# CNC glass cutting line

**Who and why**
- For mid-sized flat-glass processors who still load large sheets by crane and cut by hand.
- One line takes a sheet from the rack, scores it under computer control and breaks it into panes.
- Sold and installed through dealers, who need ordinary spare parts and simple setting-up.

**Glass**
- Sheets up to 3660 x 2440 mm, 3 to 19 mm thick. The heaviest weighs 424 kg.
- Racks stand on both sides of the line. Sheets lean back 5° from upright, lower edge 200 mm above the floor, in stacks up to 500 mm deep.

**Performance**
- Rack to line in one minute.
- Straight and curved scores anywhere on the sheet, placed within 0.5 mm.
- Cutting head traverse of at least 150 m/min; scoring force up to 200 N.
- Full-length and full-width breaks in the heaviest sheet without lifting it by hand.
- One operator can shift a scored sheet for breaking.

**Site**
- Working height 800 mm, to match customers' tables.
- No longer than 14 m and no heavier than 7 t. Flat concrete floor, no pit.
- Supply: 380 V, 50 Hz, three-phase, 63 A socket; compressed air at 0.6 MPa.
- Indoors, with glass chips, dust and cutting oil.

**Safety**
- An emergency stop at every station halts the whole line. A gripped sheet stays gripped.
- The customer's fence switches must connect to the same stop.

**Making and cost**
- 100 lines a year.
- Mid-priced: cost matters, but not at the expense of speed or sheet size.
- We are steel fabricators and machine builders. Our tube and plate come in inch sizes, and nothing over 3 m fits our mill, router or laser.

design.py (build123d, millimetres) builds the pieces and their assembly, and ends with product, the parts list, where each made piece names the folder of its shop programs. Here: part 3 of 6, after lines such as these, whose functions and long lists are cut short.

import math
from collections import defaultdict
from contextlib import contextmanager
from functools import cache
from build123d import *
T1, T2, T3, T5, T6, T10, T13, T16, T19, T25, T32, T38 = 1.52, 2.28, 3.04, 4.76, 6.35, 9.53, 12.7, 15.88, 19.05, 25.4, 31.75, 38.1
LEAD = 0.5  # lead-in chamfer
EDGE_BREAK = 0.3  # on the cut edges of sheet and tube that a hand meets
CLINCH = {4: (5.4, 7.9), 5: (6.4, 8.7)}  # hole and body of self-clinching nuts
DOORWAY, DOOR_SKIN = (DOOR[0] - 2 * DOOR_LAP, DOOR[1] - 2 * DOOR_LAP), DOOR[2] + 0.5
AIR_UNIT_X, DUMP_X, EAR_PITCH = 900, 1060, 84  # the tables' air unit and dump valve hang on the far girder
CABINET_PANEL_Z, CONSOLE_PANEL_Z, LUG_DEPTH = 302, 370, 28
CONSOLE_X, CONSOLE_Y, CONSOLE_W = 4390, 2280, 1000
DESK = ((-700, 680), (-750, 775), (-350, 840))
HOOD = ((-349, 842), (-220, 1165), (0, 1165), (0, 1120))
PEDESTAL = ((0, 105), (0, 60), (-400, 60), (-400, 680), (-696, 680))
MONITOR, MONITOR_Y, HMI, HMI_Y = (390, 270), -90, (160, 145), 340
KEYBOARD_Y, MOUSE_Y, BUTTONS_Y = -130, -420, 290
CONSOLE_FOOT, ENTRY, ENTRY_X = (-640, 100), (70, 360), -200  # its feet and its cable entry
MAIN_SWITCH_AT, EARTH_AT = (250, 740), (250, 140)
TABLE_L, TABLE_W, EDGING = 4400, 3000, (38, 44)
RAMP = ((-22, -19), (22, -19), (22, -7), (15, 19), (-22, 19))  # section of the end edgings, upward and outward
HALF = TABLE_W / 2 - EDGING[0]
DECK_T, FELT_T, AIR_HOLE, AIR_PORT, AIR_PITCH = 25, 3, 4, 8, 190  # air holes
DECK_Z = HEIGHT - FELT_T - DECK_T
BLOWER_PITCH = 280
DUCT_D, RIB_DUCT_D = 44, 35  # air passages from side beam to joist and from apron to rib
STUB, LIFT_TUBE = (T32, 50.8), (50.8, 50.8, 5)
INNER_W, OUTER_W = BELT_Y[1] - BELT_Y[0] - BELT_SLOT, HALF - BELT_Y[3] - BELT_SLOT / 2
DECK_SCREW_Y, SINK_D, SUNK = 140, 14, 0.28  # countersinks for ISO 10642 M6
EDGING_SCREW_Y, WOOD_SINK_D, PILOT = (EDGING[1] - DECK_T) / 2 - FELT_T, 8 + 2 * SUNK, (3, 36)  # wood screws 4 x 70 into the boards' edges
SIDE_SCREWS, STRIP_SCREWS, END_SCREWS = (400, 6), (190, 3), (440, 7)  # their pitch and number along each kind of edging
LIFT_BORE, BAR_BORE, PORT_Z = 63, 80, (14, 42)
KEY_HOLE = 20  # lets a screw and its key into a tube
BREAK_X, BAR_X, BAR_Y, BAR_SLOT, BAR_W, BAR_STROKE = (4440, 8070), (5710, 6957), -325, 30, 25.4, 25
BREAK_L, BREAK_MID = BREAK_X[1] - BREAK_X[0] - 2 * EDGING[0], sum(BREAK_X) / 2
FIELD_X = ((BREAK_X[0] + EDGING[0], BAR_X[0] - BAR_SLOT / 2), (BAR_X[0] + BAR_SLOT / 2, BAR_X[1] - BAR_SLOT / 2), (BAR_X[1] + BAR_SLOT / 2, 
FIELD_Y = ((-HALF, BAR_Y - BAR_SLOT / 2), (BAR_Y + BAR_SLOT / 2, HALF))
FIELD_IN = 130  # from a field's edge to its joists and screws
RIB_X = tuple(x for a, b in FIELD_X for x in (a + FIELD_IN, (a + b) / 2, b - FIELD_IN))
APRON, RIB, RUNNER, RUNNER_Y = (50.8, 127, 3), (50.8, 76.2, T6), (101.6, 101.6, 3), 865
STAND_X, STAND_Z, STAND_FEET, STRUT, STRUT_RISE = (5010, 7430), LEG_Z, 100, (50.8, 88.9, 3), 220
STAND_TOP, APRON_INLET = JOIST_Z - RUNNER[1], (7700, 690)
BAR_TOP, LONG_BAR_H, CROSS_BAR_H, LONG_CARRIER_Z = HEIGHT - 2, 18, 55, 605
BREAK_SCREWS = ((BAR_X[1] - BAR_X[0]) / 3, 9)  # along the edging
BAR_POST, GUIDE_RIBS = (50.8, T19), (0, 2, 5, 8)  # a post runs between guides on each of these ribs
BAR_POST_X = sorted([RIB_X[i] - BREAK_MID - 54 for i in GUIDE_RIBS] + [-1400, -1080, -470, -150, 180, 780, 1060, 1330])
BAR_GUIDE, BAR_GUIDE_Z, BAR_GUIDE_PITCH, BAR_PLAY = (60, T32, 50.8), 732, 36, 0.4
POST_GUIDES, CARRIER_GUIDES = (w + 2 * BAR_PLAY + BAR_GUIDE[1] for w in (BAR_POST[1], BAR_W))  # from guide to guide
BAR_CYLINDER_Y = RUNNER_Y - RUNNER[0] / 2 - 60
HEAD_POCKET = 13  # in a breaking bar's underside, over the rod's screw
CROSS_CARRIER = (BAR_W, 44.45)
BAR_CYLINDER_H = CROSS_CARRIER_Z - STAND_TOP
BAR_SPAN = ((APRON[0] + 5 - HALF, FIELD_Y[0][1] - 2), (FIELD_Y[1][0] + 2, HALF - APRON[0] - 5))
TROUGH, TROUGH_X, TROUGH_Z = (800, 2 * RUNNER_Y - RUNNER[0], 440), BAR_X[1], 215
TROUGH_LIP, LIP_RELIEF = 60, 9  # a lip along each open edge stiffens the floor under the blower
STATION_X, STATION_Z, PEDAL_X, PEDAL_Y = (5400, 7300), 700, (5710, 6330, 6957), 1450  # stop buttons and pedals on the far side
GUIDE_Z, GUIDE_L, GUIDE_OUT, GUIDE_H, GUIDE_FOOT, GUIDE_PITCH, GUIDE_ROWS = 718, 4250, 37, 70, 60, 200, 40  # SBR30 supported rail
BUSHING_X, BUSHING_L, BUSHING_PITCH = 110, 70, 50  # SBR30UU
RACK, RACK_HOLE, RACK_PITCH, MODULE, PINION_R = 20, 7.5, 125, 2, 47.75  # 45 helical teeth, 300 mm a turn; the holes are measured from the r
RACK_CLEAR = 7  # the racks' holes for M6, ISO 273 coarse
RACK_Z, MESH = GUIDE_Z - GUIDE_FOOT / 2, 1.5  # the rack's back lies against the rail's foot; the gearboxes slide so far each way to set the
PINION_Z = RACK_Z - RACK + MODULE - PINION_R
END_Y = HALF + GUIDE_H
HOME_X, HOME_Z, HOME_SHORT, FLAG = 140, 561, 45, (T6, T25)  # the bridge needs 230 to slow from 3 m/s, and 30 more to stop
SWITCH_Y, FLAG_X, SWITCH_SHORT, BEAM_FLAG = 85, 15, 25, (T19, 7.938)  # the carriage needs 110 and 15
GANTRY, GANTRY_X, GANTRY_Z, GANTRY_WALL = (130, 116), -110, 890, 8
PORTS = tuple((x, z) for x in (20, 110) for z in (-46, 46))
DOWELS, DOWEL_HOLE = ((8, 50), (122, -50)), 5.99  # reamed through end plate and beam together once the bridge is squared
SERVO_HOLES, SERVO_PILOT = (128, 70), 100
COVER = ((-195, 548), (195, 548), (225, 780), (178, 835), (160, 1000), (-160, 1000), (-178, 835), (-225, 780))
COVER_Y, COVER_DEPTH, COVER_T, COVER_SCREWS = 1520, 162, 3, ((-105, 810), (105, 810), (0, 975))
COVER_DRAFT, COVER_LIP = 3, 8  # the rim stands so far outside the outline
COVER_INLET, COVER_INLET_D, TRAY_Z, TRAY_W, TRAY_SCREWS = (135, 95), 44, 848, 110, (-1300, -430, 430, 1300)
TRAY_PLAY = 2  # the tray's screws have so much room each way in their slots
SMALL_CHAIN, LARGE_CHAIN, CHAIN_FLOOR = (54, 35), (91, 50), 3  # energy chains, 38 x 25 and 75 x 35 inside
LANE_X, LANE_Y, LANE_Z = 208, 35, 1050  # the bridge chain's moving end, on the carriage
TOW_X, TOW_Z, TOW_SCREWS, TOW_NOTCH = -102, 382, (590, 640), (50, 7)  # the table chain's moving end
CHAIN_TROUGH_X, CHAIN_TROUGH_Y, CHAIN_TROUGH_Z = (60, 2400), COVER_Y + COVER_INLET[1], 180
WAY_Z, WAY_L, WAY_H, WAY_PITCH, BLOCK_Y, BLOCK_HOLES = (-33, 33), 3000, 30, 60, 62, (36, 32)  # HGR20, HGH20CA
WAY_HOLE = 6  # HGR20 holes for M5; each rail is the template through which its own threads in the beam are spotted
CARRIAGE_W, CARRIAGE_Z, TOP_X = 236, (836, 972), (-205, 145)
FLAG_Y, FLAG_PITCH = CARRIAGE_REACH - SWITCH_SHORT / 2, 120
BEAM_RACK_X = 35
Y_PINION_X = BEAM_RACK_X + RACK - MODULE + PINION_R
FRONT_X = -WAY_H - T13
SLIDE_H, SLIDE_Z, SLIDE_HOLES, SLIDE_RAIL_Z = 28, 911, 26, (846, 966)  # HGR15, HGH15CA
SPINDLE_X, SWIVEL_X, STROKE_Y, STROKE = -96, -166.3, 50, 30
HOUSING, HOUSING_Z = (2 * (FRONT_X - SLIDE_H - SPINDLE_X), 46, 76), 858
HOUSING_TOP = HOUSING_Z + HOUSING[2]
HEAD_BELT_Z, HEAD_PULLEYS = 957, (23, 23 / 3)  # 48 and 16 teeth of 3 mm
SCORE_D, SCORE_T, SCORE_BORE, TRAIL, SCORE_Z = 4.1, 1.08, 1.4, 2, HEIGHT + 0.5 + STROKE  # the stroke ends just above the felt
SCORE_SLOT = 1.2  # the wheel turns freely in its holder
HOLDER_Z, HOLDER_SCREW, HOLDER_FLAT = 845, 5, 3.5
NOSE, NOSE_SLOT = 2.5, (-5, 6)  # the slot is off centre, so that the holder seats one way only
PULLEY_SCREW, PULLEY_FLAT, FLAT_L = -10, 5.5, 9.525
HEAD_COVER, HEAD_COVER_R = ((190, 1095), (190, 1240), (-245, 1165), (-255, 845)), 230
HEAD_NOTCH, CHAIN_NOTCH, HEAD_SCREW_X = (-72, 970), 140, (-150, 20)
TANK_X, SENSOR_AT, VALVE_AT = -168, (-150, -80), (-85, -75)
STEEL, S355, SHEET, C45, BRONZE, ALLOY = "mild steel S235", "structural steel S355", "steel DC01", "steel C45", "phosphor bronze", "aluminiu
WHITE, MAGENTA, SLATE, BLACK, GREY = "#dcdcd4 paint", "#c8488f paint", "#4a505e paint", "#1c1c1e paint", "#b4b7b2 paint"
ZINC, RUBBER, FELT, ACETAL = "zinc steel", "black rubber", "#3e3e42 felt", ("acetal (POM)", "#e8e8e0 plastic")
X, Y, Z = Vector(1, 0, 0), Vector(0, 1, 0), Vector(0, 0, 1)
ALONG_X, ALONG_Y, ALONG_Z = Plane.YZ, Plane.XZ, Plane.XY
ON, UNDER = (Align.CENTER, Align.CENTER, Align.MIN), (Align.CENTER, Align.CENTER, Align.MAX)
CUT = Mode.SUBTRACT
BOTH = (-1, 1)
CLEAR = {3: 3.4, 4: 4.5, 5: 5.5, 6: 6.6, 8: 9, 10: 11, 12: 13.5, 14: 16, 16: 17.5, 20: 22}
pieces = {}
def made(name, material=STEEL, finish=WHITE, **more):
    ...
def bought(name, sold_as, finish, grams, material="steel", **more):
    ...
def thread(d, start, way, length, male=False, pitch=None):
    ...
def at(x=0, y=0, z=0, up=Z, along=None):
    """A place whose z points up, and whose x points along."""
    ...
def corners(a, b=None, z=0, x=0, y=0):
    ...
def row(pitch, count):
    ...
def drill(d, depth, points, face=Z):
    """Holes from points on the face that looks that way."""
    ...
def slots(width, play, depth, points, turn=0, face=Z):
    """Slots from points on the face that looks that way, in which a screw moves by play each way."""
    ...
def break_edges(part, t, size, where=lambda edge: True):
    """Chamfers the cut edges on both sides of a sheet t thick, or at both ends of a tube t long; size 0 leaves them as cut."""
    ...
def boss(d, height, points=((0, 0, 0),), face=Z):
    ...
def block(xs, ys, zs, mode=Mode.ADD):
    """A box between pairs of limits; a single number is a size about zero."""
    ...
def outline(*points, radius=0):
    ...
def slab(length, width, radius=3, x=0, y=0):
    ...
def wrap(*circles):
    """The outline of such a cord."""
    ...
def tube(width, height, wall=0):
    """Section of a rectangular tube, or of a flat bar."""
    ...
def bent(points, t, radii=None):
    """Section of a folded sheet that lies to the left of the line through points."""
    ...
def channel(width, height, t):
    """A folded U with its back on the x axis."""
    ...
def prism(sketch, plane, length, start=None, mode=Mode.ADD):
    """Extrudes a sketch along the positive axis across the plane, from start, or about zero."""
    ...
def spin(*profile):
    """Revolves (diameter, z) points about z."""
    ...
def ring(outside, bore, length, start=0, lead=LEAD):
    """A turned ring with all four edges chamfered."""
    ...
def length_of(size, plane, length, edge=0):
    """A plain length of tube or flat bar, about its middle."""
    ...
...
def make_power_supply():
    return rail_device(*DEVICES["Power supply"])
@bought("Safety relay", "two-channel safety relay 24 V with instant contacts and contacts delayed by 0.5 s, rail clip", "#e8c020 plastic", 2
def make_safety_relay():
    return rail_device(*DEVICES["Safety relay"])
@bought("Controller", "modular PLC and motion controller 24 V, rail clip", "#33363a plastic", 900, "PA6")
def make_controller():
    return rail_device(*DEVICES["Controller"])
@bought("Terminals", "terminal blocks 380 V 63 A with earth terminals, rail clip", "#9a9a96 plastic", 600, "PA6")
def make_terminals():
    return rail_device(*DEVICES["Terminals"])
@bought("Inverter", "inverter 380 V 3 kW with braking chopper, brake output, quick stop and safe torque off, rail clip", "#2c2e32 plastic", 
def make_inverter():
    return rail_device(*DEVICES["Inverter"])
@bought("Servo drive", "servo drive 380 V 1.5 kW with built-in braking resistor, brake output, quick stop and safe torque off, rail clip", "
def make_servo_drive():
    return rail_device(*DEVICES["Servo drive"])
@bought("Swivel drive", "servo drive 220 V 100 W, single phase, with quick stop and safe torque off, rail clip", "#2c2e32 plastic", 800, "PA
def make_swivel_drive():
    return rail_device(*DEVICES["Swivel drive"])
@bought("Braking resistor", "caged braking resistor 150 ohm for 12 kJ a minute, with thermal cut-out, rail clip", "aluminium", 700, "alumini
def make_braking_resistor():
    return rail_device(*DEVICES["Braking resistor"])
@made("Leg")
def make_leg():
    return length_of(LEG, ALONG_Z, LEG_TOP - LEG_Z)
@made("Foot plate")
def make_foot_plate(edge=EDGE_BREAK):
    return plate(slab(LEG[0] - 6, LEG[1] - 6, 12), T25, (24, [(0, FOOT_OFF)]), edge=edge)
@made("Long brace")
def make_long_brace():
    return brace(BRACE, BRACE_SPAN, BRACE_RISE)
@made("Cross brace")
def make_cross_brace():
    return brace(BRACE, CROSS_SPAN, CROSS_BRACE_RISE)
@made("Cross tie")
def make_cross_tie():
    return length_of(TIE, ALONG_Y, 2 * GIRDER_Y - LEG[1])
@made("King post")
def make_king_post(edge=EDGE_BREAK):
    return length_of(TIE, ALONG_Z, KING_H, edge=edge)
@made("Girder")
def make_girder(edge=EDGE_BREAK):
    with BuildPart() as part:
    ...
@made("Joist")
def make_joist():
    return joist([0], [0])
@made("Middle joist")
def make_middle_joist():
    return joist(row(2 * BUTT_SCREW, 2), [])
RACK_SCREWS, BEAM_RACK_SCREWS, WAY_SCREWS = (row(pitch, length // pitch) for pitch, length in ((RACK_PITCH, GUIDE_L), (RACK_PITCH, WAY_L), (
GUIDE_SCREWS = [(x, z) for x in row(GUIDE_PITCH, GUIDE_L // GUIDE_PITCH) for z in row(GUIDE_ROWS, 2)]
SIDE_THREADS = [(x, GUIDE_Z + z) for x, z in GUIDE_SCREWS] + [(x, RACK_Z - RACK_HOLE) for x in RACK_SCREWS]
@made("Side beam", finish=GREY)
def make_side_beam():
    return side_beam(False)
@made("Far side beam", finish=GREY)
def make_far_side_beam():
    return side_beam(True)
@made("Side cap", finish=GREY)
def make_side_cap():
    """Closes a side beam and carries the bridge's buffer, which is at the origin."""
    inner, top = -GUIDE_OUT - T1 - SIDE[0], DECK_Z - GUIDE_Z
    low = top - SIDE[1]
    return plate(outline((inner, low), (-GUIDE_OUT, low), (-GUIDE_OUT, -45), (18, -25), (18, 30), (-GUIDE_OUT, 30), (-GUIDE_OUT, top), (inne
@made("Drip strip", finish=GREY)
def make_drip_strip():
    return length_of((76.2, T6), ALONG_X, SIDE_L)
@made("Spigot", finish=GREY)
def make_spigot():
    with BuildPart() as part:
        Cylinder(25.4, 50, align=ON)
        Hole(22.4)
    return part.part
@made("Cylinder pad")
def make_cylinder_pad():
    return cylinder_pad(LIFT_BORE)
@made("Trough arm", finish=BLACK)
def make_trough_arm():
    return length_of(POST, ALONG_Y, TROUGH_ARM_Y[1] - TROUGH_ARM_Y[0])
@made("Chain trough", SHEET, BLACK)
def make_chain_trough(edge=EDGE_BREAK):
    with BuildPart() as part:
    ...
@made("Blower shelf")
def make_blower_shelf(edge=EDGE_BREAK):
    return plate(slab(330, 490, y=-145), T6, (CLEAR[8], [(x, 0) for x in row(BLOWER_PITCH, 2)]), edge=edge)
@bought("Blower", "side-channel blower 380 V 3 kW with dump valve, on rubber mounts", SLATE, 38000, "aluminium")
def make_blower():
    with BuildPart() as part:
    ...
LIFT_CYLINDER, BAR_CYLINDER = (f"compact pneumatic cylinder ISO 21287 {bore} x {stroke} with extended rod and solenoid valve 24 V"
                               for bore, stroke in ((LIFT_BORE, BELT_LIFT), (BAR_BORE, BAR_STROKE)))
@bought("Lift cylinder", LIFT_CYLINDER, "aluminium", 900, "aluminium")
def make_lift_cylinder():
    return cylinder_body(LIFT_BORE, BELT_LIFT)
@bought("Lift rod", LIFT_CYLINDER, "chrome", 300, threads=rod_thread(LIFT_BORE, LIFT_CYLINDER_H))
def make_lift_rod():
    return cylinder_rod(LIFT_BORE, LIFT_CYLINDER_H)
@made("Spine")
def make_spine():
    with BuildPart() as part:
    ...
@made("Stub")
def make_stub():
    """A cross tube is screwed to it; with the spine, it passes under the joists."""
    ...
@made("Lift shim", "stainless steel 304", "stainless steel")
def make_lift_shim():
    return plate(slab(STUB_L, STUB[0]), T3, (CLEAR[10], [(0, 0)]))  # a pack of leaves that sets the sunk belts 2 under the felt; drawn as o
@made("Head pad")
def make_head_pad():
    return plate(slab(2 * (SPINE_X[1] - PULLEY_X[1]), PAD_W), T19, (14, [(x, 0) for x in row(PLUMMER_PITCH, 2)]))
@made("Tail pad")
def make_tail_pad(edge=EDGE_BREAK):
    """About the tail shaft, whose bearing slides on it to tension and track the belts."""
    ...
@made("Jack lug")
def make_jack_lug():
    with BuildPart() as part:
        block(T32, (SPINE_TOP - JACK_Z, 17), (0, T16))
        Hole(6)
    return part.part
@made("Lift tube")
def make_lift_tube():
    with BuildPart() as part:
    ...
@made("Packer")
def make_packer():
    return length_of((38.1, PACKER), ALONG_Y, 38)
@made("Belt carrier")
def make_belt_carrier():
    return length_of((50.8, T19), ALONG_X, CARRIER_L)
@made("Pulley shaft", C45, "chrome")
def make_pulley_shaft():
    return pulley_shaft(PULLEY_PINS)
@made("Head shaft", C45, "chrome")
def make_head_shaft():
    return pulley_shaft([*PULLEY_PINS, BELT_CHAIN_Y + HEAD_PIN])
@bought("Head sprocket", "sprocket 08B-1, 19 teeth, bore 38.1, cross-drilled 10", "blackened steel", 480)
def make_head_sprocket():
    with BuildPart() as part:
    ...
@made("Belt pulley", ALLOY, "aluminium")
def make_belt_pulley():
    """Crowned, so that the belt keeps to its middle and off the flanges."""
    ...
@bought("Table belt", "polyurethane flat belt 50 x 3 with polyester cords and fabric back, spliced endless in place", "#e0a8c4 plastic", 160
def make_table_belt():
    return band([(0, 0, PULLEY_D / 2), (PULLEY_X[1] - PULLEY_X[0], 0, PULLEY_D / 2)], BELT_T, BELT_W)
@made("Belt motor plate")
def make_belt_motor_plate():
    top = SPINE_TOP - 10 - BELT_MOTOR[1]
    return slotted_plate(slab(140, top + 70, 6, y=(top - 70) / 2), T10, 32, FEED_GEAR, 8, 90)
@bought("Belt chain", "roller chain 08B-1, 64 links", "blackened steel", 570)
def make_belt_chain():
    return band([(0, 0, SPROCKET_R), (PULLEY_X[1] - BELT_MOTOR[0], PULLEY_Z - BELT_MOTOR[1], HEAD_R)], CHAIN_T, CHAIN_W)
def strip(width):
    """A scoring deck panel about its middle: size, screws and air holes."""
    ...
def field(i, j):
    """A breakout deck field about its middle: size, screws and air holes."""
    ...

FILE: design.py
def field_edges(i, j):
    """The outer edges of a breakout field, each with the places of its edging's screws."""
    along = [BREAK_MID + x - sum(FIELD_X[i]) / 2 for x in row(*BREAK_SCREWS) if FIELD_X[i][0] < BREAK_MID + x < FIELD_X[i][1]]
    across = [y - sum(FIELD_Y[j]) / 2 for y in row(*END_SCREWS) if FIELD_Y[j][0] < y < FIELD_Y[j][1]]
    return (Y * BOTH[j], along), (X * (i - 1), across)


def deck(size, screws, air, *edges):
    with BuildPart() as part:
        Box(*size, DECK_T, align=ON)
        with Locations(*[(x, y, DECK_T) for x, y in screws]):
            CounterSinkHole(CLEAR[6] / 2, SINK_D / 2, counter_sink_angle=90)
        drill(AIR_HOLE, DECK_T, [(x, y, DECK_T) for x, y in air])
        for out, spots in edges:
            middle = Vector(out.X * size[0], out.Y * size[1], DECK_T) / 2
            drill(*PILOT, [middle + (Y if out.X else X) * spot for spot in spots], out)
    return part.part


def felt(size, screws, air):
    return plate(slab(*size, 0), FELT_T, (AIR_HOLE, air))


@made("Inner deck", "MDF", "MDF")
def make_inner_deck():
    return deck(*strip(INNER_W), (-X, row(*STRIP_SCREWS)))


@made("Inner felt", "felt", FELT)
def make_inner_felt():
    return felt(*strip(INNER_W))


@made("Outer deck", "MDF", "MDF")
def make_outer_deck():
    """Piloted along both sides, to lie on either side of the table."""
    along = [x - EDGING[0] / 2 for x in row(*SIDE_SCREWS)]
    return deck(*strip(OUTER_W), (-X, row(*STRIP_SCREWS)), (-Y, along), (Y, along))


@made("Outer felt", "felt", FELT)
def make_outer_felt():
    return felt(*strip(OUTER_W))


@made("Near deck", "MDF", "MDF")
def make_near_deck():
    return deck(*field(0, 0), *field_edges(0, 0))


@made("Near felt", "felt", FELT)
def make_near_felt():
    return felt(*field(0, 0))


@made("Far deck", "MDF", "MDF")
def make_far_deck():
    return deck(*field(0, 1), *field_edges(0, 1))


@made("Far felt", "felt", FELT)
def make_far_felt():
    return felt(*field(0, 1))


@made("Near end deck", "MDF", "MDF")
def make_near_end_deck():
    return deck(*field(2, 0), *field_edges(2, 0))


@made("Near end felt", "felt", FELT)
def make_near_end_felt():
    return felt(*field(2, 0))


@made("Far end deck", "MDF", "MDF")
def make_far_end_deck():
    return deck(*field(2, 1), *field_edges(2, 1))


@made("Far end felt", "felt", FELT)
def make_far_end_felt():
    return felt(*field(2, 1))


def edging(length, screws, ramp=False):
    """Drawn with its outer face up and its top toward +y; a ramp lets a sheet's edge ride up on it."""
    with BuildPart() as part:
        prism(outline(*RAMP) if ramp else tube(*EDGING[::-1]), ALONG_X, length)
        with Locations(*[(x, EDGING_SCREW_Y, EDGING[0] / 2) for x in row(*screws)]):
            CounterSinkHole(CLEAR[4] / 2, WOOD_SINK_D / 2, counter_sink_angle=90)
    return part.part


@made("Side edging", "beech", "beech")
def make_side_edging():
    return edging(TABLE_L / 2, SIDE_SCREWS)


@made("Inner edging", "beech", "beech")
def make_inner_edging():
    return edging(INNER_W, STRIP_SCREWS, True)


@made("Outer edging", "beech", "beech")
def make_outer_edging():
    return edging(OUTER_W, STRIP_SCREWS, True)


@made("End edging", "beech", "beech")
def make_end_edging():
    return edging(2 * HALF, END_SCREWS, True)


# ---------------------------------------------------------------- bridge

SBR30 = "supported round rail SBR30 with self-aligning open ball bushings of 5.5 kN in SBR30UU housings"
X_RACK, Y_RACK = (f"helical rack and pinion set, module 2, 45 teeth on a keyed taper clamp bush, {length} long" for length in (GUIDE_L, WAY_L))
HGR20, HGR15 = "linear guide HGR20 with HGH20CA blocks", "linear guide HGR15 with HGH15CA block"


@made("Rail shim", "stainless steel 304", "stainless steel")
def make_rail_shim():
    """From the rail's middle screws to one end, at its height above the floor."""
    holes = [(x, z) for x, z in SIDE_THREADS if x > 0]  # a pack of leaves, thinned at each screw until the rails are straight and parallel; drawn as one strip
    return plate(slab(GUIDE_L / 2 - 8, 84, 3, GUIDE_L / 4, GUIDE_Z - 12), T1, (8, holes))


@made("Limit flag", finish=GREY)
def make_limit_flag():
    """It stands on the drip strip's edge, outside the pinion's way."""
    return length_of(FLAG, ALONG_X, 2 * HOME_X + HOME_SHORT)


@made("Beam flag", finish=ZINC)
def make_beam_flag():
    return sunk_strip(2 * SWITCH_Y + SWITCH_SHORT, *BEAM_FLAG, row(FLAG_PITCH, 2))


@bought("Round rail", SBR30, "chrome", 32000)
def make_round_rail():
    foot = GUIDE_FOOT / 2
    with BuildPart() as part:
        prism(outline((-foot, 0), (foot, 0), (foot, 7), (12, 7), (5, GUIDE_OUT - 12), (-5, GUIDE_OUT - 12), (-12, 7), (-foot, 7)), ALONG_X, GUIDE_L)
        boss(30, GUIDE_L, [(-GUIDE_L / 2, 0, GUIDE_OUT)], X)
        drill(CLEAR[6], 7, [(x, y, 7) for x, y in GUIDE_SCREWS])
    return part.part


@bought("Ball bushing", SBR30, "aluminium", 630, threads=[thread(8, p, -Z, 16) for p in corners(BUSHING_PITCH, z=GUIDE_H)])
def make_ball_bushing():
    with BuildPart() as part:
        block(BUSHING_L, 70, (22, GUIDE_H))
        drill(30.06, BUSHING_L, [(BUSHING_L / 2, 0, GUIDE_OUT)], X)
        block(BUSHING_L, 17, (22, GUIDE_OUT), CUT)
        drill(8, 16, corners(BUSHING_PITCH, z=GUIDE_H))
    return part.part


def sunk_holes(xs, top, d, depth, hole=None):
    drill(hole or CLEAR[d], top, [(x, 0, top) for x in xs])
    drill(CAP_HEAD[d][0] + 1, depth, [(x, 0, top) for x in xs])


def rack(length, screws):
    """About its holes, with its teeth toward -y."""
    with BuildPart() as part:  # racks are drawn to the roots of their teeth and pinions to the tips
        block(length, (RACK_HOLE - RACK + 2.25 * MODULE, RACK_HOLE), (0, RACK))
        sunk_holes(screws, RACK, 6, 8, RACK_CLEAR)
    return part.part


@bought("Table rack", X_RACK, "blackened steel", 12500)
def make_table_rack():
    return rack(GUIDE_L, RACK_SCREWS)


@bought("Beam rack", Y_RACK, "steel", 8800)
def make_beam_rack():
    return rack(WAY_L, BEAM_RACK_SCREWS)


def pinion():
    with BuildPart() as part:
        ring(2 * (PINION_R + MODULE), 22, RACK - 2)
        keyed_bore(22, 0)
    return part.part


@bought("Bridge pinion", X_RACK, "steel", 950)
def make_bridge_pinion():
    return pinion()


@bought("Carriage pinion", Y_RACK, "steel", 950)
def make_carriage_pinion():
    return pinion()


CARRIAGE_BUFFER_X = GANTRY_X + FRONT_X + T13 / 2


@made("End plate", ALLOY, "aluminium")
def make_end_plate():
    """Drawn at its height above the floor."""
    low, seat = HOME_Z - 13, SERVO_PILOT / 2 + 0.3
    with BuildPart() as part:
        extrude(outline((-160, low), (155, low), (155, 780), (40, 985), (-130, 985), (-160, 900), radius=8), T16, dir=Z)
        prism(wrap((0, PINION_Z + MESH, seat), (0, low - 10, seat)), ALONG_Z, T16, 0, CUT)  # takes the gearbox's pilot
        drill(CLEAR[8], T16, [p for x in row(2 * BUSHING_X, 2) for p in corners(BUSHING_PITCH, z=T16, x=x, y=GUIDE_Z)])
        for d, points in ((CLEAR[8], PORTS), (DOWEL_HOLE, DOWELS)):
            drill(d, T16, [(GANTRY_X + x, GANTRY_Z + z, T16) for x, z in points])
        drill(8, T16, corners(*SERVO_HOLES, T16, y=PINION_Z) + [(CARRIAGE_BUFFER_X, GANTRY_Z, T16)])
        drill(6, T16, [(*p, T16) for p in COVER_SCREWS])
        drill(CLEAR[6], T16, [(TOW_X, z, T16) for z in TOW_SCREWS])
        drill(12, T16, [(x, HOME_Z, T16) for x in row(2 * HOME_X, 2)])
    return part.part


@made("Tow arm", finish=ZINC)
def make_tow_arm():
    """From the far end plate down to the table chain; drawn at its place across the table."""
    with BuildPart() as part:
        prism(bent([(CHAIN_TROUGH_Y + LARGE_CHAIN[0] / 2, TOW_Z), (END_Y, TOW_Z), (END_Y, TOW_SCREWS[1] + 20)], T6), ALONG_X, 40)
        drill(6, T6, [(0, END_Y, z) for z in TOW_SCREWS], Y)
        drill(6, T6, [(0, CHAIN_TROUGH_Y + y, TOW_Z) for _, y in bracket_screws(LARGE_CHAIN)])
    return part.part


X_SERVO = "servo motor 380 V 1.2 kW 3000 rpm with spring-applied brake, multi-turn absolute encoder and right-angle planetary gearbox 5:1"
Y_SERVO = "servo motor 380 V 0.75 kW 3000 rpm with spring-applied brake, multi-turn absolute encoder and planetary gearbox 5:1"
C_SERVO = "servo motor 220 V 100 W 3000 rpm with multi-turn absolute encoder"  # it counts turns without power, so the wheel's heading is never lost


@bought("Bridge servo", X_SERVO, "#26282b paint", 11700)
def make_bridge_servo():
    with BuildPart() as part:
        extrude(slab(150, 96, 8), 10)
        boss(SERVO_PILOT, 30, face=-Z)
        block(96, (-48, 100), (10, 114))
        extrude(at(0, 100, 66, Y) * slab(110, 110, 14), 185)
        boss(84, 45, [(0, 285, 66)], Y)
        boss(24, 134, [(-67, y, 66) for y in (235, 270)], X)  # sockets for power and brake, and for the encoder, open to either side
        slots(CLEAR[8], MESH, 10, corners(*SERVO_HOLES, 10), 90)
        drill(22.1, 80, [(0, 0, 40)])
    return part.part


@bought("Bridge servo shaft", X_SERVO, "steel", 400)
def make_bridge_servo_shaft():
    return keyed_output(22, 39.8, GUIDE_H + T16 - 1, 17)


@made("Bridge beam", "aluminium 6063-T6", "#e2e2dc paint")
def make_bridge_beam():
    """An extrusion along y with four screw ports; its front face is on x = 0."""
    w, h = GANTRY
    with BuildPart() as part:
        prism(beam_section(), ALONG_Y, 2 * END_Y)
        for side in BOTH:
            drill(8, 24, [(x, side * END_Y, z) for x, z in PORTS], Y * side)
            drill(DOWEL_HOLE, 16, [(x, side * END_Y, z) for x, z in DOWELS], Y * side)
        drill(5, GANTRY_WALL, [(0, y, z) for y in WAY_SCREWS for z in WAY_Z], -X)
        drill(5, GANTRY_WALL, [(w, y, 0) for y in TRAY_SCREWS], X)
        drill(6, 12, [(FLAG_X, side * FLAG_Y + y, h / 2) for side in BOTH for y in row(FLAG_PITCH, 2)])
        drill(6, GANTRY_WALL, [(BEAM_RACK_X + RACK_HOLE, y, h / 2) for y in BEAM_RACK_SCREWS])
    return part.part


def beam_section():
    w, h = GANTRY
    with BuildSketch() as sketch:
        with Locations((w / 2, 0)):
            Rectangle(w, h)
            chamfer(sketch.vertices(), 3)
            Rectangle(w - 2 * GANTRY_WALL, h - 40, mode=CUT)
            Rectangle(w - 58, h - 2 * GANTRY_WALL, mode=CUT)
        # Shoulders for the rack and the lower rail; the upper rail is set from the lower by running the carriage along it.
        with Locations((0, WAY_Z[0] - 13), (BEAM_RACK_X - 3, h / 2)):
            Rectangle(6, 6)  # extruded, for the beam is longer than the mill
    return sketch.sketch


@made("Chain tray", SHEET)
def make_chain_tray(edge=EDGE_BREAK):
    low = TRAY_Z - GANTRY_Z
    with BuildPart() as part:
        prism(bent([(0, 15), (0, low), (TRAY_W, low), (TRAY_W, low + 14)], T1, [3, 3]), ALONG_Y, 2700)
        break_edges(part, T1, edge)
        slots(CLEAR[5], TRAY_PLAY, T1, [(T1, y, 0) for y in TRAY_SCREWS], face=X)
        drill(CLEAR[6], T1, [(LANE_X - GANTRY[0] + x, LANE_Y, low + T1) for _, x in bracket_screws(SMALL_CHAIN)])
    return part.part


@bought("Beam rail", HGR20, "steel", 6600)
def make_beam_rail():
    with BuildPart() as part:
        Box(WAY_L, 20, 17.5, align=ON)
        for side in BOTH:
            block(WAY_L, (8 * side, 10 * side), (7, 12), CUT)
        sunk_holes(WAY_SCREWS, 17.5, 5, 8.5, WAY_HOLE)
    return part.part


@bought("Beam block", HGR20, "steel", 300, threads=[thread(5, p, -Z, 6) for p in corners(*BLOCK_HOLES, WAY_H)])
def make_beam_block():
    with BuildPart() as part:
        block(77, 44, (7.5, WAY_H))
        block(77, 16.1, (7.5, 12), CUT)
        block(77, 20.1, (11.95, 17.55), CUT)
        drill(5, 6, corners(*BLOCK_HOLES, WAY_H))
    return part.part


def proximity_switch(reach):
    """Its lock nut is on z = 0; the gap of 3 to the flag is set on its thread."""
    with BuildPart() as part:
        boss(12, SWITCH_L, [(0, 0, -reach)])
        hexagon(17, 0, 4)
    return part.part


SWITCH_L, HOME_REACH, CARRIAGE_SWITCH_REACH = 50, 32, 26
HOME_FLAG_Y = END_Y + T16 - HOME_REACH - 3 - FLAG[0] / 2

@bought("Home switch", "inductive proximity switch M12, 24 V, range 4", "chrome", 30, threads=[thread(12, (0, 0, 0), -Z, HOME_REACH, True, 1)])
def make_home_switch():
    return proximity_switch(HOME_REACH)


@bought("Carriage switch", "inductive proximity switch M12, 24 V, range 4, for steel only", "chrome", 30, threads=[thread(12, (0, 0, 0), -Z, CARRIAGE_SWITCH_REACH, True, 1)])
def make_carriage_switch():
    return proximity_switch(CARRIAGE_SWITCH_REACH)


PILLAR_L = COVER_Y + COVER_DEPTH - COVER_T - END_Y - T16


@bought("Cover pillar", "hexagon spacer M6, male and female", ZINC, 110, threads=[thread(6, (0, 0, 0), -Z, 12, True), thread(6, (0, 0, PILLAR_L), -Z, 16)])
def make_cover_pillar():
    with BuildPart() as part:
        hexagon(13, 0, PILLAR_L)
        Cylinder(3, 12, align=UNDER)
        drill(6, 16, [(0, 0, PILLAR_L)])
    return part.part


def cover_form(inset, below=0):
    """The end cover's skin, or what lies inset under it, from below its rim."""
    draft = math.radians(COVER_DRAFT)
    with BuildPart() as part:
        for z in (-below, COVER_DEPTH - inset):
            with BuildSketch(Plane.XY.offset(z)):
                Polygon(*COVER, align=None)
                offset(amount=COVER_LIP - inset / math.cos(draft) - z * math.tan(draft), kind=Kind.INTERSECTION)
        loft(ruled=True)
        steep = [e for e in part.edges() if abs(e.tangent_at(0).Z) > 0.9]
        hollow = [e for e in steep if abs(e.center().Y - COVER[3][1]) < 12]
        fillet(hollow, 25 + inset)
        fillet([e for e in part.edges() if any((e.center() - s.center()).length < 0.1 for s in steep if s not in hollow)], 28 - inset)
        fillet(part.faces().sort_by(Axis.Z)[-1].edges(), 16 - inset)
    return part.part


@made("End cover", "ABS", "#ececec plastic")
def make_end_cover():
    skin, room = cover_form(0), cover_form(COVER_T, 1)
    with BuildPart() as part:
        add(skin)
        add(room, mode=CUT)
        drill(CLEAR[6], COVER_T, [(*p, COVER_DEPTH) for p in COVER_SCREWS])
        drill(COVER_INLET_D, 30, [(-COVER_INLET[0], COVER[0][1] - 15, COVER_INLET[1])], -Y)
        drill(TOW_NOTCH[0], 30, [(-TOW_X, COVER[0][1] - 15, TOW_NOTCH[1])], -Y)
    return part.part


# ---------------------------------------------------------------- carriage and head

EDGE_SCREWS = row(90, 3)
BLOCK_SCREWS = [(y + dy, GANTRY_Z + z + dz) for y in row(2 * BLOCK_Y, 2) for z in WAY_Z for dy, dz, _ in corners(*BLOCK_HOLES)]
SLIDE_SCREWS = row(60, 2)
ARM_SCREWS = (LANE_Y - 22, LANE_Y + 5)
Y_SERVO_HOLES, STROKE_HOLES, HOUSING_SCREWS, SWIVEL_HOLES = (60, 100), 28, 36, 32.5


@made("Front plate", ALLOY, "aluminium")
def make_front_plate():
    low, top = CARRIAGE_Z
    with BuildPart() as part:
        block(CARRIAGE_W, (low, top), (0, T13))
        drill(CLEAR[5], T13, [(*p, T13) for p in BLOCK_SCREWS])
        drill(4, T13, [(0, sum(SLIDE_RAIL_Z) / 2 + z, T13) for z in SLIDE_SCREWS])
        drill(6, 14, [(y, top, T13 / 2) for y in EDGE_SCREWS], Y)
    return part.part


@made("Top plate", ALLOY, "aluminium")
def make_top_plate():
    with BuildPart() as part:
        block(TOP_X, CARRIAGE_W, (0, T13))
        slots(60.3, MESH, T13, [(Y_PINION_X, 0, T13)])
        for d, points in ((26, [(SPINDLE_X, 0), (SWIVEL_X, 75)]), (16, [(SPINDLE_X, STROKE_Y)]), (18, [SENSOR_AT]), (8, [(TANK_X, 0)]),
                          (6, corners(*Y_SERVO_HOLES, x=Y_PINION_X)), (CLEAR[6], [(FRONT_X + T13 / 2, y) for y in EDGE_SCREWS]), (12, [(FLAG_X, y) for y in row(2 * SWITCH_Y, 2)]),
                          (5, corners(STROKE_HOLES, x=SPINDLE_X, y=STROKE_Y)[::3]), (4, [(VALVE_AT[0] + x, VALVE_AT[1]) for x in row(56, 2)])):
            drill(d, T13, [(p[0], p[1], T13) for p in points])
        for side in BOTH:
            drill(5, 12, [(x, side * CARRIAGE_W / 2, T13 / 2) for x in HEAD_SCREW_X], Y * side)
        drill(5, 12, [(TOP_X[1], y, T13 / 2) for y in ARM_SCREWS], X)
    return part.part


@made("Chain arm", SHEET, ZINC)
def make_chain_arm():
    """Tows the bridge chain; drawn at its place on the carriage."""
    with BuildPart() as part:
        prism(bent([(LANE_X + SMALL_CHAIN[0] / 2, LANE_Z), (TOP_X[1], LANE_Z), (TOP_X[1], CARRIAGE_Z[1] - 4)], T3), ALONG_Y, 60, LANE_Y - 30)
        drill(CLEAR[5], T3, [(TOP_X[1], y, CARRIAGE_Z[1] + T13 / 2) for y in ARM_SCREWS], -X)
        drill(CLEAR[6], T3, [(LANE_X + x, LANE_Y, LANE_Z) for _, x in bracket_screws(SMALL_CHAIN)])
    return part.part


@bought("Carriage servo", Y_SERVO, "#26282b paint", 5700)
def make_carriage_servo():
    with BuildPart() as part:
        extrude(slab(80, 116, 8), 10)
        boss(60, 8, face=-Z)
        boss(80, 85)
        prism(slab(80, 80, 10), ALONG_Z, 140, 85)
        boss(20, 18, [(0, 40, z) for z in (160, 195)], Y)  # sockets for power and brake, and for the encoder
        slots(CLEAR[6], MESH, 10, corners(*Y_SERVO_HOLES, 10))
        drill(22.1, 48, [(0, 0, 40)])
    return part.part


Y_REACH = CARRIAGE_Z[1] + T13 - GANTRY_Z - GANTRY[1] / 2 - 2


@bought("Carriage servo shaft", Y_SERVO, "steel", 250)
def make_carriage_servo_shaft():
    return keyed_output(22, 39.8, Y_REACH, 17)


@bought("Slide rail", HGR15, "steel", 170)
def make_slide_rail():
    length = SLIDE_RAIL_Z[1] - SLIDE_RAIL_Z[0]
    with BuildPart() as part:
        Box(length, 15, 15, align=ON)
        for side in BOTH:
            block(length, (6 * side, 7.5 * side), (6, 10), CUT)
        sunk_holes(SLIDE_SCREWS, 15, 4, 5.3)
    return part.part


@bought("Slide block", HGR15, "steel", 180, threads=[thread(4, p, -Z, 5) for p in corners(SLIDE_HOLES, z=SLIDE_H)])
def make_slide_block():
    with BuildPart() as part:
        block(61, 34, (6.5, SLIDE_H))
        block(61, 12.1, (6.5, 10), CUT)
        block(61, 15.1, (9.95, 15.05), CUT)
        drill(4, 5, corners(SLIDE_HOLES, z=SLIDE_H))
    return part.part


SPACER_L = 14
SEAT_D, JOURNAL_D, SEAT_DEPTH = 28.01, 12.005, SPACER_L + 16  # 28 H7 and 12 k5: only the inner rings are tight


@made("Spindle housing", ALLOY, "aluminium")
def make_spindle_housing():
    length, width, height = HOUSING
    with BuildPart() as part:
        Box(length, width, height, align=ON)
        Hole(10)
        drill(SEAT_D, SEAT_DEPTH, [(0, 0, 0)], -Z)  # two 6001 bearings
        chamfer(part.edges().filter_by(GeomType.CIRCLE).sort_by(Axis.Z)[0], LEAD)
        drill(CLEAR[4], length, [(length / 2, y, SLIDE_Z - HOUSING_Z + z) for y, z, _ in corners(SLIDE_HOLES)], X)
        drill(4, 9, [(x, 0, height) for x in row(HOUSING_SCREWS, 2)])
        drill(4, 9, corners(HOUSING_SCREWS - 4)[::3], -Z)
    return part.part


@made("Bearing keeper", "stainless steel 304", "stainless steel")
def make_bearing_keeper():
    return plate(slab(44, 44), T3, (24, [(0, 0)]), (CLEAR[4], corners(HOUSING_SCREWS - 4)[::3]))

pieces["Bearing outer ring"] = pieces["Bearing inner ring"] = {"bought": "BEARING 6001"}


@cache
def make_bearing_outer_ring():
    with BuildPart() as part:
        Cylinder(14, 8, align=ON)
        Hole(8.65)
    return part.part


@cache
def make_bearing_inner_ring():
    with BuildPart() as part:
        Cylinder(8.55, 8, align=ON)
        Hole(6)
    return part.part


@made("Bearing spacer", "stainless steel 303", "stainless steel")
def make_bearing_spacer():
    with BuildPart() as part:
        ring(16.5, 12.03, SPACER_L, lead=0.3)
    return part.part


@made("Outer spacer", "stainless steel 303", "stainless steel")
def make_outer_spacer():
    """Between the outer rings, so that the keeper holds both and no push goes through the balls."""
    with BuildPart() as part:
        ring(27.9, 24, SPACER_L, lead=0.3)
    return part.part


PULLEY_LOW = HEAD_BELT_Z - 15


@made("Spindle sleeve", "stainless steel 303", "stainless steel")
def make_spindle_sleeve():
    with BuildPart() as part:
        ring(16.5, 12.03, PULLEY_LOW - HOUSING_Z - SEAT_DEPTH, lead=0.3)
    return part.part


SPINDLE_L, FLAT_Z = 121, HEAD_BELT_Z + PULLEY_SCREW - HOLDER_Z


@made("Spindle", "alloy steel 42CrMo4", "steel")
def make_spindle():
    """Hollow for the cutting oil; the holder's socket opens at z = 0."""
    collar = HOUSING_Z - HOLDER_Z
    seat = collar + SEAT_DEPTH
    with BuildPart() as part:
        spin((9, -NOSE), (15.5, -NOSE), (16.5, LEAD - NOSE), (16.5, collar), (JOURNAL_D, collar), (JOURNAL_D, seat), (11.97, seat + 1), (11.97, SPINDLE_L - LEAD),
             (11, SPINDLE_L), (8, SPINDLE_L), (8, SPINDLE_L - 10), (6.8, SPINDLE_L - 10), (6.8, 16.8), (7.8, 16.6), (7.8, 16), (8, 16), (8, LEAD), (9, 0))
        block(20, NOSE_SLOT, (-NOSE, 0), CUT)
        block(20, (PULLEY_FLAT, 10), (FLAT_Z - FLAT_L / 2, FLAT_Z + FLAT_L / 2), CUT)  # for the pulley's set screw
        drill(4, 8.25, [(0, 8.25, HOLDER_SCREW)], Y)
    return part.part


@bought("Wheel holder", "scoring wheel holder, shank 8 with a flat, keying shoulder and oil bore", "brass", 15)
def make_wheel_holder():
    drop = SCORE_Z + SCORE_D / 2 - HOLDER_Z
    with BuildPart() as part:
        prism(outline((-6, 0), (6, 0), (6, drop + 3), (TRAIL + 1.6, drop - 1.3), (TRAIL - 1.6, drop - 1.3), (-6, drop + 6)), ALONG_Y, 7)
        block(12, (NOSE_SLOT[0] + 0.02, NOSE_SLOT[1] - 0.02), (-3, 0))
        spin((0, 0), (7.97, 0), (7.97, 14 - LEAD), (7, 14), (0, 14))
        block(8, (HOLDER_FLAT, 4), (0, 14), CUT)
        block(14, SCORE_SLOT, (drop - 2, drop + 4), CUT)
        drill(1, 30, [(0, 0, 14)])
        drill(SCORE_BORE - 0.08, 7, [(TRAIL, 3.5, drop)], Y)
    return part.part


@bought("Scoring wheel", "carbide scoring wheel 4.1 x 1.08 x 1.4, 145 degrees", "steel", 0.2, "tungsten carbide")
def make_scoring_wheel():
    flank = SCORE_D - SCORE_T / math.tan(math.radians(145 / 2))
    with BuildPart() as part:
        spin((SCORE_BORE, -SCORE_T / 2), (flank, -SCORE_T / 2), (SCORE_D, 0), (flank, SCORE_T / 2), (SCORE_BORE, SCORE_T / 2))
    return part.part


@bought("Wheel axle", "carbide axle for a 1.4 bore", "steel", 0.15, "tungsten carbide")
def make_wheel_axle():
    with BuildPart() as part:
        Cylinder((SCORE_BORE - 0.05) / 2, 7)
    return part.part


@made("Swivel plate", ALLOY, "aluminium")
def make_swivel_plate():
    """On the housing, about the spindle: it carries the servo and hangs on the cylinder's rod."""
    motor = SWIVEL_X - SPINDLE_X
    return plate(outline((motor - 26, -26), (24, -26), (24, 26), (12, STROKE_Y + 12), (-12, STROKE_Y + 12), (-24, 26), (motor - 26, 26), radius=4), T6,
                 (20, [(0, 0)]), (30.3, [(motor, 0)]), (4, corners(SWIVEL_HOLES, x=motor)[::3]), (CLEAR[4], [(x, 0) for x in row(HOUSING_SCREWS, 2)]), (CLEAR[6], [(0, STROKE_Y)]))


@bought("Swivel servo", C_SERVO, "#26282b paint", 450)
def make_swivel_servo():
    with BuildPart() as part:
        extrude(slab(41, 41, 2), 5)
        boss(37, 80)
        boss(30, 2.5, face=-Z)
        block(16, (-28, 0), (50, 72))  # socket
        drill(CLEAR[4], 5, corners(SWIVEL_HOLES, z=5))
        drill(8.1, 22.5, [(0, 0, 20)])
    return part.part


@bought("Swivel servo shaft", C_SERVO, "steel", 19)
def make_swivel_servo_shaft():
    return keyed_output(8, 19.8, HEAD_BELT_Z + 6 - HOUSING_TOP, 10)


@bought("Motor pulley", "toothed pulley 3M, 16 teeth, keyed bore 8", "aluminium", 8, "aluminium", threads=hub_thread(0, 8, 2 * HEAD_PULLEYS[1], 3))
def make_motor_pulley():
    with BuildPart() as part:
        Cylinder(HEAD_PULLEYS[1], 12)
        boss(20, 1, [(0, 0, -6), (0, 0, 5)])
        keyed_bore(8)
        drill(3, HEAD_PULLEYS[1], [(0, HEAD_PULLEYS[1], 0)], Y)
    return part.part


@bought("Spindle pulley", "toothed pulley 3M, 48 teeth, bore 12", "aluminium", 60, "aluminium", threads=hub_thread(PULLEY_SCREW, 12, 26, 4))
def make_spindle_pulley():
    with BuildPart() as part:
        Cylinder(HEAD_PULLEYS[0], 11)
        boss(26, HEAD_BELT_Z - PULLEY_LOW, face=-Z)
        Hole(6)
        drill(4, 13, [(0, 13, PULLEY_SCREW)], Y)
    return part.part


@bought("Swivel belt", "toothed belt 3M-240, 9 wide", RUBBER, 6, "rubber")
def make_swivel_belt():
    return band([(0, 0, HEAD_PULLEYS[0]), (SWIVEL_X - SPINDLE_X, 0, HEAD_PULLEYS[1])], 1.5, 9)


@bought("Rotary union", "rotary oil union M8 with 4 mm push fitting", "brass", 25, "brass", threads=[thread(8, (0, 0, 0), -Z, 8, True)])
def make_rotary_union():
    with BuildPart() as part:
        Cylinder(4, 8, align=UNDER)
        hexagon(13, 0, 8)
        boss(11, 26)
        Hole(1.25)
    return part.part


STROKE_H = STROKE + 32.5
STROKE_UNIT = f"low-friction compact pneumatic cylinder 25 x {STROKE} with return spring"
ROD_DROP = CARRIAGE_Z[1] + T13 - HOUSING_TOP - T6


@bought("Head cylinder", STROKE_UNIT, "aluminium", 170, "aluminium")
def make_head_cylinder():
    with BuildPart() as part:
        extrude(slab(40, 40, 4), STROKE_H)
        drill(25, STROKE + 8, [(0, 0, STROKE + 17)])
        drill(12.1, 9, [(0, 0, 9)])
        drill(CLEAR[5], STROKE_H, corners(STROKE_HOLES, z=STROKE_H))
    return part.part


@bought("Head rod", STROKE_UNIT, "chrome", 85, threads=[thread(6, (0, 0, -ROD_DROP), Z, 12)])
def make_head_rod():
    with BuildPart() as part:
        spin((6, -ROD_DROP), (12, -ROD_DROP), (12, STROKE + 9), (24.9, STROKE + 9), (24.9, STROKE + 17), (0, STROKE + 17), (0, 12 - ROD_DROP), (6, 12 - ROD_DROP))
    return part.part


@bought("Oil tank", "cutting oil tank 0.3 l with drip valve and M8 stud", "#202020 plastic", 220, "aluminium", threads=[thread(8, (0, 0, 0), -Z, 12, True)])
def make_oil_tank():
    with BuildPart() as part:
        spin((0, -12), (8, -12), (8, 0), (68, 0), (68, 90), (40, 104), (40, 122), (0, 122))
    return part.part


@bought("Force valve", "proportional pressure valve 24 V 4 W with oil solenoid", "aluminium", 280, "aluminium")
def make_force_valve():
    with BuildPart() as part:
        block(66, 40, (0, 4))
        block(42, 40, (4, 75))
        drill(CLEAR[4], 4, [(x, 0, 4) for x in row(56, 2)])
    return part.part


@bought("Laser sensor", "laser edge sensor M18, 24 V", "#202020 plastic", 90, threads=[thread(18, (0, 0, 0), -Z, 60, True, 1)])
def make_laser_sensor():
    with BuildPart() as part:
        boss(18, 95, [(0, 0, -75)])
        hexagon(24, 0, 5)
    return part.part


@made("Head cover", SHEET, "#ececec paint")
def make_head_cover():
    with BuildPart() as part:
        prism(bent(HEAD_COVER, T1, [2, HEAD_COVER_R]), ALONG_Y, CARRIAGE_W)
        window = at(-130, 0, 1110, Vector(-0.66, 0, 0.75), Y)  # for filling the oil tank
        loft([window * Pos(0, 0, z) * slab(62, length, 30) for z, length in ((0, 95), (100, 147))], ruled=True, mode=CUT)
    return part.part


@made("Head cheek", SHEET, "#ececec paint")
def make_head_cheek(edge=EDGE_BREAK):
    lip, top, brow, chin = HEAD_COVER
    with BuildPart() as part:
        with BuildSketch() as side:
            Polygon((CHAIN_NOTCH, HEAD_NOTCH[1]), (CHAIN_NOTCH, lip[1]), lip, top, brow, chin, (HEAD_NOTCH[0], chin[1]), HEAD_NOTCH, align=None)
            fillet(side.vertices().sort_by_distance((*top, 0))[0], 2 + T1)
            fillet(side.vertices().sort_by_distance((*brow, 0))[0], HEAD_COVER_R + T1)
        extrude(amount=T1)
        break_edges(part, T1, edge)
        drill(CLEAR[5], T1, [(x, CARRIAGE_Z[1] + T13 / 2, T1) for x in HEAD_SCREW_X])
    return part.part


# ---------------------------------------------------------------- breakout table


@made("Stand")
def make_stand():
    return length_of(RUNNER, ALONG_Z, STAND_TOP - STAND_Z)


@made("Stand plate")
def make_stand_plate(edge=EDGE_BREAK):
    return plate(slab(130, 2 * STAND_FEET + 80, 12), T25, (24, [(0, y) for y in row(2 * STAND_FEET, 2)]), edge=edge)


@made("Rung")
def make_rung():
    return length_of(RUNNER, ALONG_Y, 2 * RUNNER_Y - RUNNER[0])


@made("Runner")
def make_runner(edge=EDGE_BREAK):
    length = BREAK_L - 160
    with BuildPart() as part:
        prism(tube(*RUNNER), ALONG_X, length)
        break_edges(part, length, edge)
        drill(6, RUNNER[2], [p for x in BAR_X for p in corners(CARRIER_GUIDES, BAR_GUIDE_PITCH, RUNNER[1] / 2, x - BREAK_MID)])
    return part.part


@made("Bar cylinder pad")
def make_bar_cylinder_pad():
    return cylinder_pad(BAR_BORE)


DROPPER_Z = STAND_Z + STRUT_RISE
STRUT_SPAN = (STAND_X[1] - STAND_X[0]) / 2 - RUNNER[0]


@made("Dropper")
def make_dropper(edge=EDGE_BREAK):
    return length_of(RUNNER, ALONG_Z, STAND_TOP - DROPPER_Z, edge=edge)


@made("Strut")
def make_strut():
    return brace(STRUT, STRUT_SPAN, STRUT_RISE)


@made("Rib")
def make_rib():
    with BuildPart() as part:
        prism(tube(*RIB), ALONG_Y, 2 * (HALF - APRON[0]))
        for j, span in enumerate(FIELD_Y):
            for d, points in zip((6, AIR_PORT), field(0, j)[1:]):
                drill(d, RIB[2], [(0, sum(span) / 2 + y, RIB[1] / 2) for y in {y for _, y in points}])
    return part.part


@made("Guide rib")
def make_guide_rib():
    with BuildPart() as part:
        add(make_rib())
        drill(6, RIB[2], [(-RIB[0] / 2, y, z) for y, z, _ in corners(POST_GUIDES, BAR_GUIDE_PITCH, x=BAR_Y, y=BAR_GUIDE_Z - DECK_Z + RIB[1] / 2)], -X)
    return part.part


@made("Bar guide", *ACETAL)
def make_bar_guide():
    """A pair of them takes the drag of the glass off a breaking bar's piston rods."""
    with BuildPart() as part:
        Box(*BAR_GUIDE, align=ON)
        drill(CLEAR[6], BAR_GUIDE[2], [(x, 0, BAR_GUIDE[2]) for x in row(BAR_GUIDE_PITCH, 2)])
    return part.part


@made("Apron", finish=GREY)
def make_apron():
    return apron(1)


@made("Far apron", finish=GREY)
def make_far_apron():
    return apron(-1)


def apron(inward):
    w, h, wall = APRON
    with BuildPart() as part:
        prism(tube(w, h, wall), ALONG_X, BREAK_L - 2 * T3)
        drill(RIB_DUCT_D, wall, [(x - BREAK_MID, inward * w / 2, (h - RIB[1]) / 2) for x in RIB_X], Y * inward)
        if inward < 0:
            drill(DUCT_D, wall, [(APRON_INLET[0] - BREAK_MID, -w / 2, APRON_INLET[1] - DECK_Z + h / 2)], -Y)
            drill(5, wall, [(x + dx - BREAK_MID, w / 2, STATION_Z - DECK_Z + h / 2) for x in STATION_X for dx in row(EAR_PITCH, 2)], Y)
    return part.part


@made("Apron cap", finish=GREY)
def make_apron_cap():
    return plate(slab(APRON[0] - 2, APRON[1] - 2, 4), T3)


@made("Blower trough")
def make_blower_trough(edge=EDGE_BREAK):
    with BuildPart() as lips:
        prism(channel(TROUGH[0] + 2 * LIP_RELIEF, TROUGH_LIP, T3), ALONG_Y, TROUGH[1] - 2 * LIP_RELIEF)
        break_edges(lips, T3, edge)
    with BuildPart() as part:
        prism(channel(*TROUGH[1:], T3), ALONG_X, TROUGH[0])
        prism(slab(140, 200, 10, y=TROUGH[2]), ALONG_Y, TROUGH[1], mode=CUT)  # clears the cylinders
        break_edges(part, T3, edge)
        add(lips.part)
        drill(CLEAR[8], T3, [(0, y, T3) for y in row(BLOWER_PITCH, 2)])
    return part.part


@made("Breakout edging", "beech", "beech")
def make_breakout_edging():
    return edging(BREAK_X[1] - BREAK_X[0], BREAK_SCREWS)


@bought("Bar cylinder", BAR_CYLINDER, "aluminium", 1050, "aluminium")
def make_bar_cylinder():
    return cylinder_body(BAR_BORE, BAR_STROKE)


@bought("Bar rod", BAR_CYLINDER, "chrome", 350, threads=rod_thread(BAR_BORE, BAR_CYLINDER_H))
def make_bar_rod():
    return cylinder_rod(BAR_BORE, BAR_CYLINDER_H)


LONG_BAR_L, LONG_SCREWS = BREAK_L - 6, row(1100, 4)
STRAP_Z = BAR_TOP - LONG_BAR_H - T6


def bar_screws(j):
    return row(BAR_SPAN[j][1] - BAR_SPAN[j][0] - 2 * FIELD_IN, 2)


def pocket_x(j):
    return BOTH[j] * BAR_CYLINDER_Y - sum(BAR_SPAN[j]) / 2


def cross_bar(j):
    bar = sunk_strip(BAR_SPAN[j][1] - BAR_SPAN[j][0], BAR_W, CROSS_BAR_H, bar_screws(j))
    with BuildPart() as part:
        add(bar)
        drill(KEY_HOLE, HEAD_POCKET, [(pocket_x(j), 0, 0)], -Z)
        with Locations((pocket_x(j), 0, HEAD_POCKET)):
            Cone(KEY_HOLE / 2, 0, 0.3 * KEY_HOLE, align=ON, mode=CUT)  # the drill's point
    return part.part


@made("Long carrier")
def make_long_carrier(edge=EDGE_BREAK):
    length = BAR_POST_X[-1] - BAR_POST_X[0] + 80
    with BuildPart() as part:
        prism(tube(*LIFT_TUBE), ALONG_X, length, BAR_POST_X[0] - 40)
        break_edges(part, length, edge)
        for d, depth in ((CLEAR[12], LIFT_TUBE[1]), (KEY_HOLE, LIFT_TUBE[2])):
            drill(d, depth, [(x - BREAK_MID, 0, LIFT_TUBE[1] / 2) for x in STAND_X])
        for d, depth in ((CLEAR[10], LIFT_TUBE[1]), (KEY_HOLE, LIFT_TUBE[2])):
            drill(d, depth, [(x, 0, -LIFT_TUBE[1] / 2) for x in BAR_POST_X], -Z)
    return part.part


@made("Bar post")
def make_bar_post():
    with BuildPart() as part:
        Box(*BAR_POST, STRAP_Z - LONG_CARRIER_Z - LIFT_TUBE[1], align=ON)
        drill(10, 20, [(0, 0, 0)], -Z)
    return part.part


@made("Bar strap")
def make_bar_strap():
    with BuildPart() as part:
        Box(LONG_BAR_L, BAR_W, T6, align=ON)
        drill(6, T6, [(x, 0, T6) for x in LONG_SCREWS])
    return part.part


@made("Cross carrier", S355)
def make_cross_carrier():
    top = CROSS_CARRIER[1] / 2
    with BuildPart() as part:
        prism(tube(*CROSS_CARRIER), ALONG_Y, 2 * (HALF - APRON[0] - 20))
        drill(CLEAR[12], 2 * top, [(0, y, top) for y in row(2 * BAR_CYLINDER_Y, 2)])
        drill(6, 14, [(0, sum(BAR_SPAN[j]) / 2 + y, top) for j in (0, 1) for y in bar_screws(j)])
    return part.part


@made("Long bar", "beech", "beech")
def make_long_bar():
    return sunk_strip(LONG_BAR_L, BAR_W, LONG_BAR_H, LONG_SCREWS)


@made("Near bar", "beech", "beech")
def make_near_bar():
    return cross_bar(0)


@made("Far bar", "beech", "beech")
def make_far_bar():
    return cross_bar(1)


@bought("Pedal", "foot switch 24 V under a steel hood", "#d8b020 paint", 2300)
def make_pedal():
    with BuildPart() as part:
        block(150, 230, (0, 140))
        block(144, (-110, 115), (3, 137), CUT)
        prism(outline((-110, 0), (110, 0), (110, 22), (-50, 60), (-110, 60), radius=5), ALONG_X, 100)
    return part.part


@bought("Stop station", "emergency stop button in a box, two break contacts", "#c0203a plastic", 220, "PC")
def make_stop_station():
    with BuildPart() as part:
        ears(24)
        extrude(slab(68, 68, 6), 53)
        spin((0, 53), (30, 53), (30, 68), (40, 70), (40, 80), (30, 86), (0, 86))
    return part.part


# ---------------------------------------------------------------- console, from the foot of its back

INSIDE_W = CONSOLE_W - 2 * T2
CASES = {"Monitor": (344, 240, 55), "Touch panel": (124, 116, 40), "Button panel": (264, 294, 55)}  # what these have behind the sheet


def on_slope(a, b, y=0, share=0.5):
    """A place on the console's face from a up to b; x runs to the operator's right."""
    slope = Vector(b[0] - a[0], 0, b[1] - a[1])
    return at(*(Vector(a[0], y, a[1]) + slope * share), up=slope.normalized().cross(Y), along=-Y)


FITTINGS = {"Monitor": (on_slope(*HOOD[:2], MONITOR_Y), MONITOR[0] - 20), "Touch panel": (on_slope(*HOOD[:2], HMI_Y, 0.45), HMI[0] - 14),
            "Keyboard": (on_slope(*DESK[1:], KEYBOARD_Y, 0.38), 470), "Button panel": (on_slope(*DESK[1:], BUTTONS_Y), 290),
            "Trackball": (on_slope(*DESK[1:], MOUSE_Y, 0.75), 70)}


ON_DESK, ON_HOOD = ("Keyboard", "Button panel", "Trackball"), ("Monitor", "Touch panel")


def fitting_holes(names):
    """Under each fitting, two holes for clinch nuts, and a cut-out for its case or a hole for its plug."""
    for name in names:
        place, pitch = FITTINGS[name]
        with Locations(place):
            if name in CASES:
                Box(CASES[name][0] + 2, CASES[name][1] + 2, T2, align=UNDER, mode=CUT)
            else:
                Cylinder(15, T2, align=UNDER, mode=CUT)
            with GridLocations(pitch, 0, 2, 1):
                Cylinder(CLINCH[4][0] / 2, T2, align=UNDER, mode=CUT)


@made("Console foot")
def make_console_foot():
    length = CONSOLE_FOOT[1] - CONSOLE_FOOT[0]
    return plate(slab(length, 60, 20), T13, (CLEAR[12], [(x, 0) for x in row(length - 60, 2)]))  # for M12 anchors


@made("Console side", SHEET)
def make_console_side(edge=EDGE_BREAK):
    return plate(outline((0, T13), HOOD[2], HOOD[1], DESK[2], DESK[1], DESK[0], PEDESTAL[3], (PEDESTAL[2][0], T13), radius=5), T2, edge=edge)


@bought("Cable entry", "rubber cable entry grommet with strain-relief comb, for a slot of 70 x 360", RUBBER, 180, "rubber")
def make_cable_entry():
    with BuildPart() as part:
        for grow, start, height in ((2, -T2 - 3, 3), (0, -T2, T2), (14, 0, 12)):
            prism(slab(ENTRY[0] + grow, ENTRY[1] + grow, 30 + grow / 2), ALONG_Z, height, start)
        prism(slab(ENTRY[0] - 6, ENTRY[1] - 6, 27), ALONG_Z, 30, mode=CUT)  # without the inserts that grip each cable
    return part.part


@made("Console pedestal", SHEET)
def make_console_pedestal(edge=EDGE_BREAK):
    with BuildPart() as part:
        prism(bent(PEDESTAL[::-1], T2), ALONG_Y, INSIDE_W)
        prism(slab(*ENTRY, 30, ENTRY_X), ALONG_Z, T2, PEDESTAL[1][1], CUT)
        break_edges(part, T2, edge)
    return part.part


@made("Console desk", SHEET)
def make_console_desk(edge=EDGE_BREAK):
    with BuildPart() as part:
        prism(bent(DESK[::-1], T2), ALONG_Y, INSIDE_W)
        break_edges(part, T2, edge)
        fitting_holes(ON_DESK)
    return part.part


@made("Console hood", SHEET)
def make_console_hood(edge=EDGE_BREAK):
    with BuildPart() as part:
        prism(bent(HOOD[::-1], T2), ALONG_Y, INSIDE_W)
        break_edges(part, T2, edge)
        fitting_holes(ON_HOOD)
    return part.part


@made("Console back", SHEET)
def make_console_back(edge=EDGE_BREAK):
    low, top = PEDESTAL[1][1] + 8, HOOD[2][1] - 8
    with BuildPart() as part:
        extrude(slab(CONSOLE_W, top - low, y=(top + low) / 2), T2)
        with BuildSketch():
            with Locations((0, 940)), GridLocations(280, 26, 3, 8):
                SlotOverall(200, 8)  # vents
            with Locations((0, CONSOLE_PANEL_Z)):
                RectangleRounded(*DOORWAY, 6)
        extrude(amount=T2, mode=CUT)
        break_edges(part, T2, edge)
        drill(22.3, T2, [(*MAIN_SWITCH_AT, T2)])  # IEC 60947-5-1 hole
    return part.part


@made("Console door", SHEET)
def make_console_door():
    return door(1, ())


def bezel(name, width, height):
    extrude(slab(width, height, 6), 6)
    drill(CLEAR[4], 6, [(x, 0, 6) for x in row(FITTINGS[name][1], 2)])
    if name in CASES:
        Box(*CASES[name], align=UNDER)
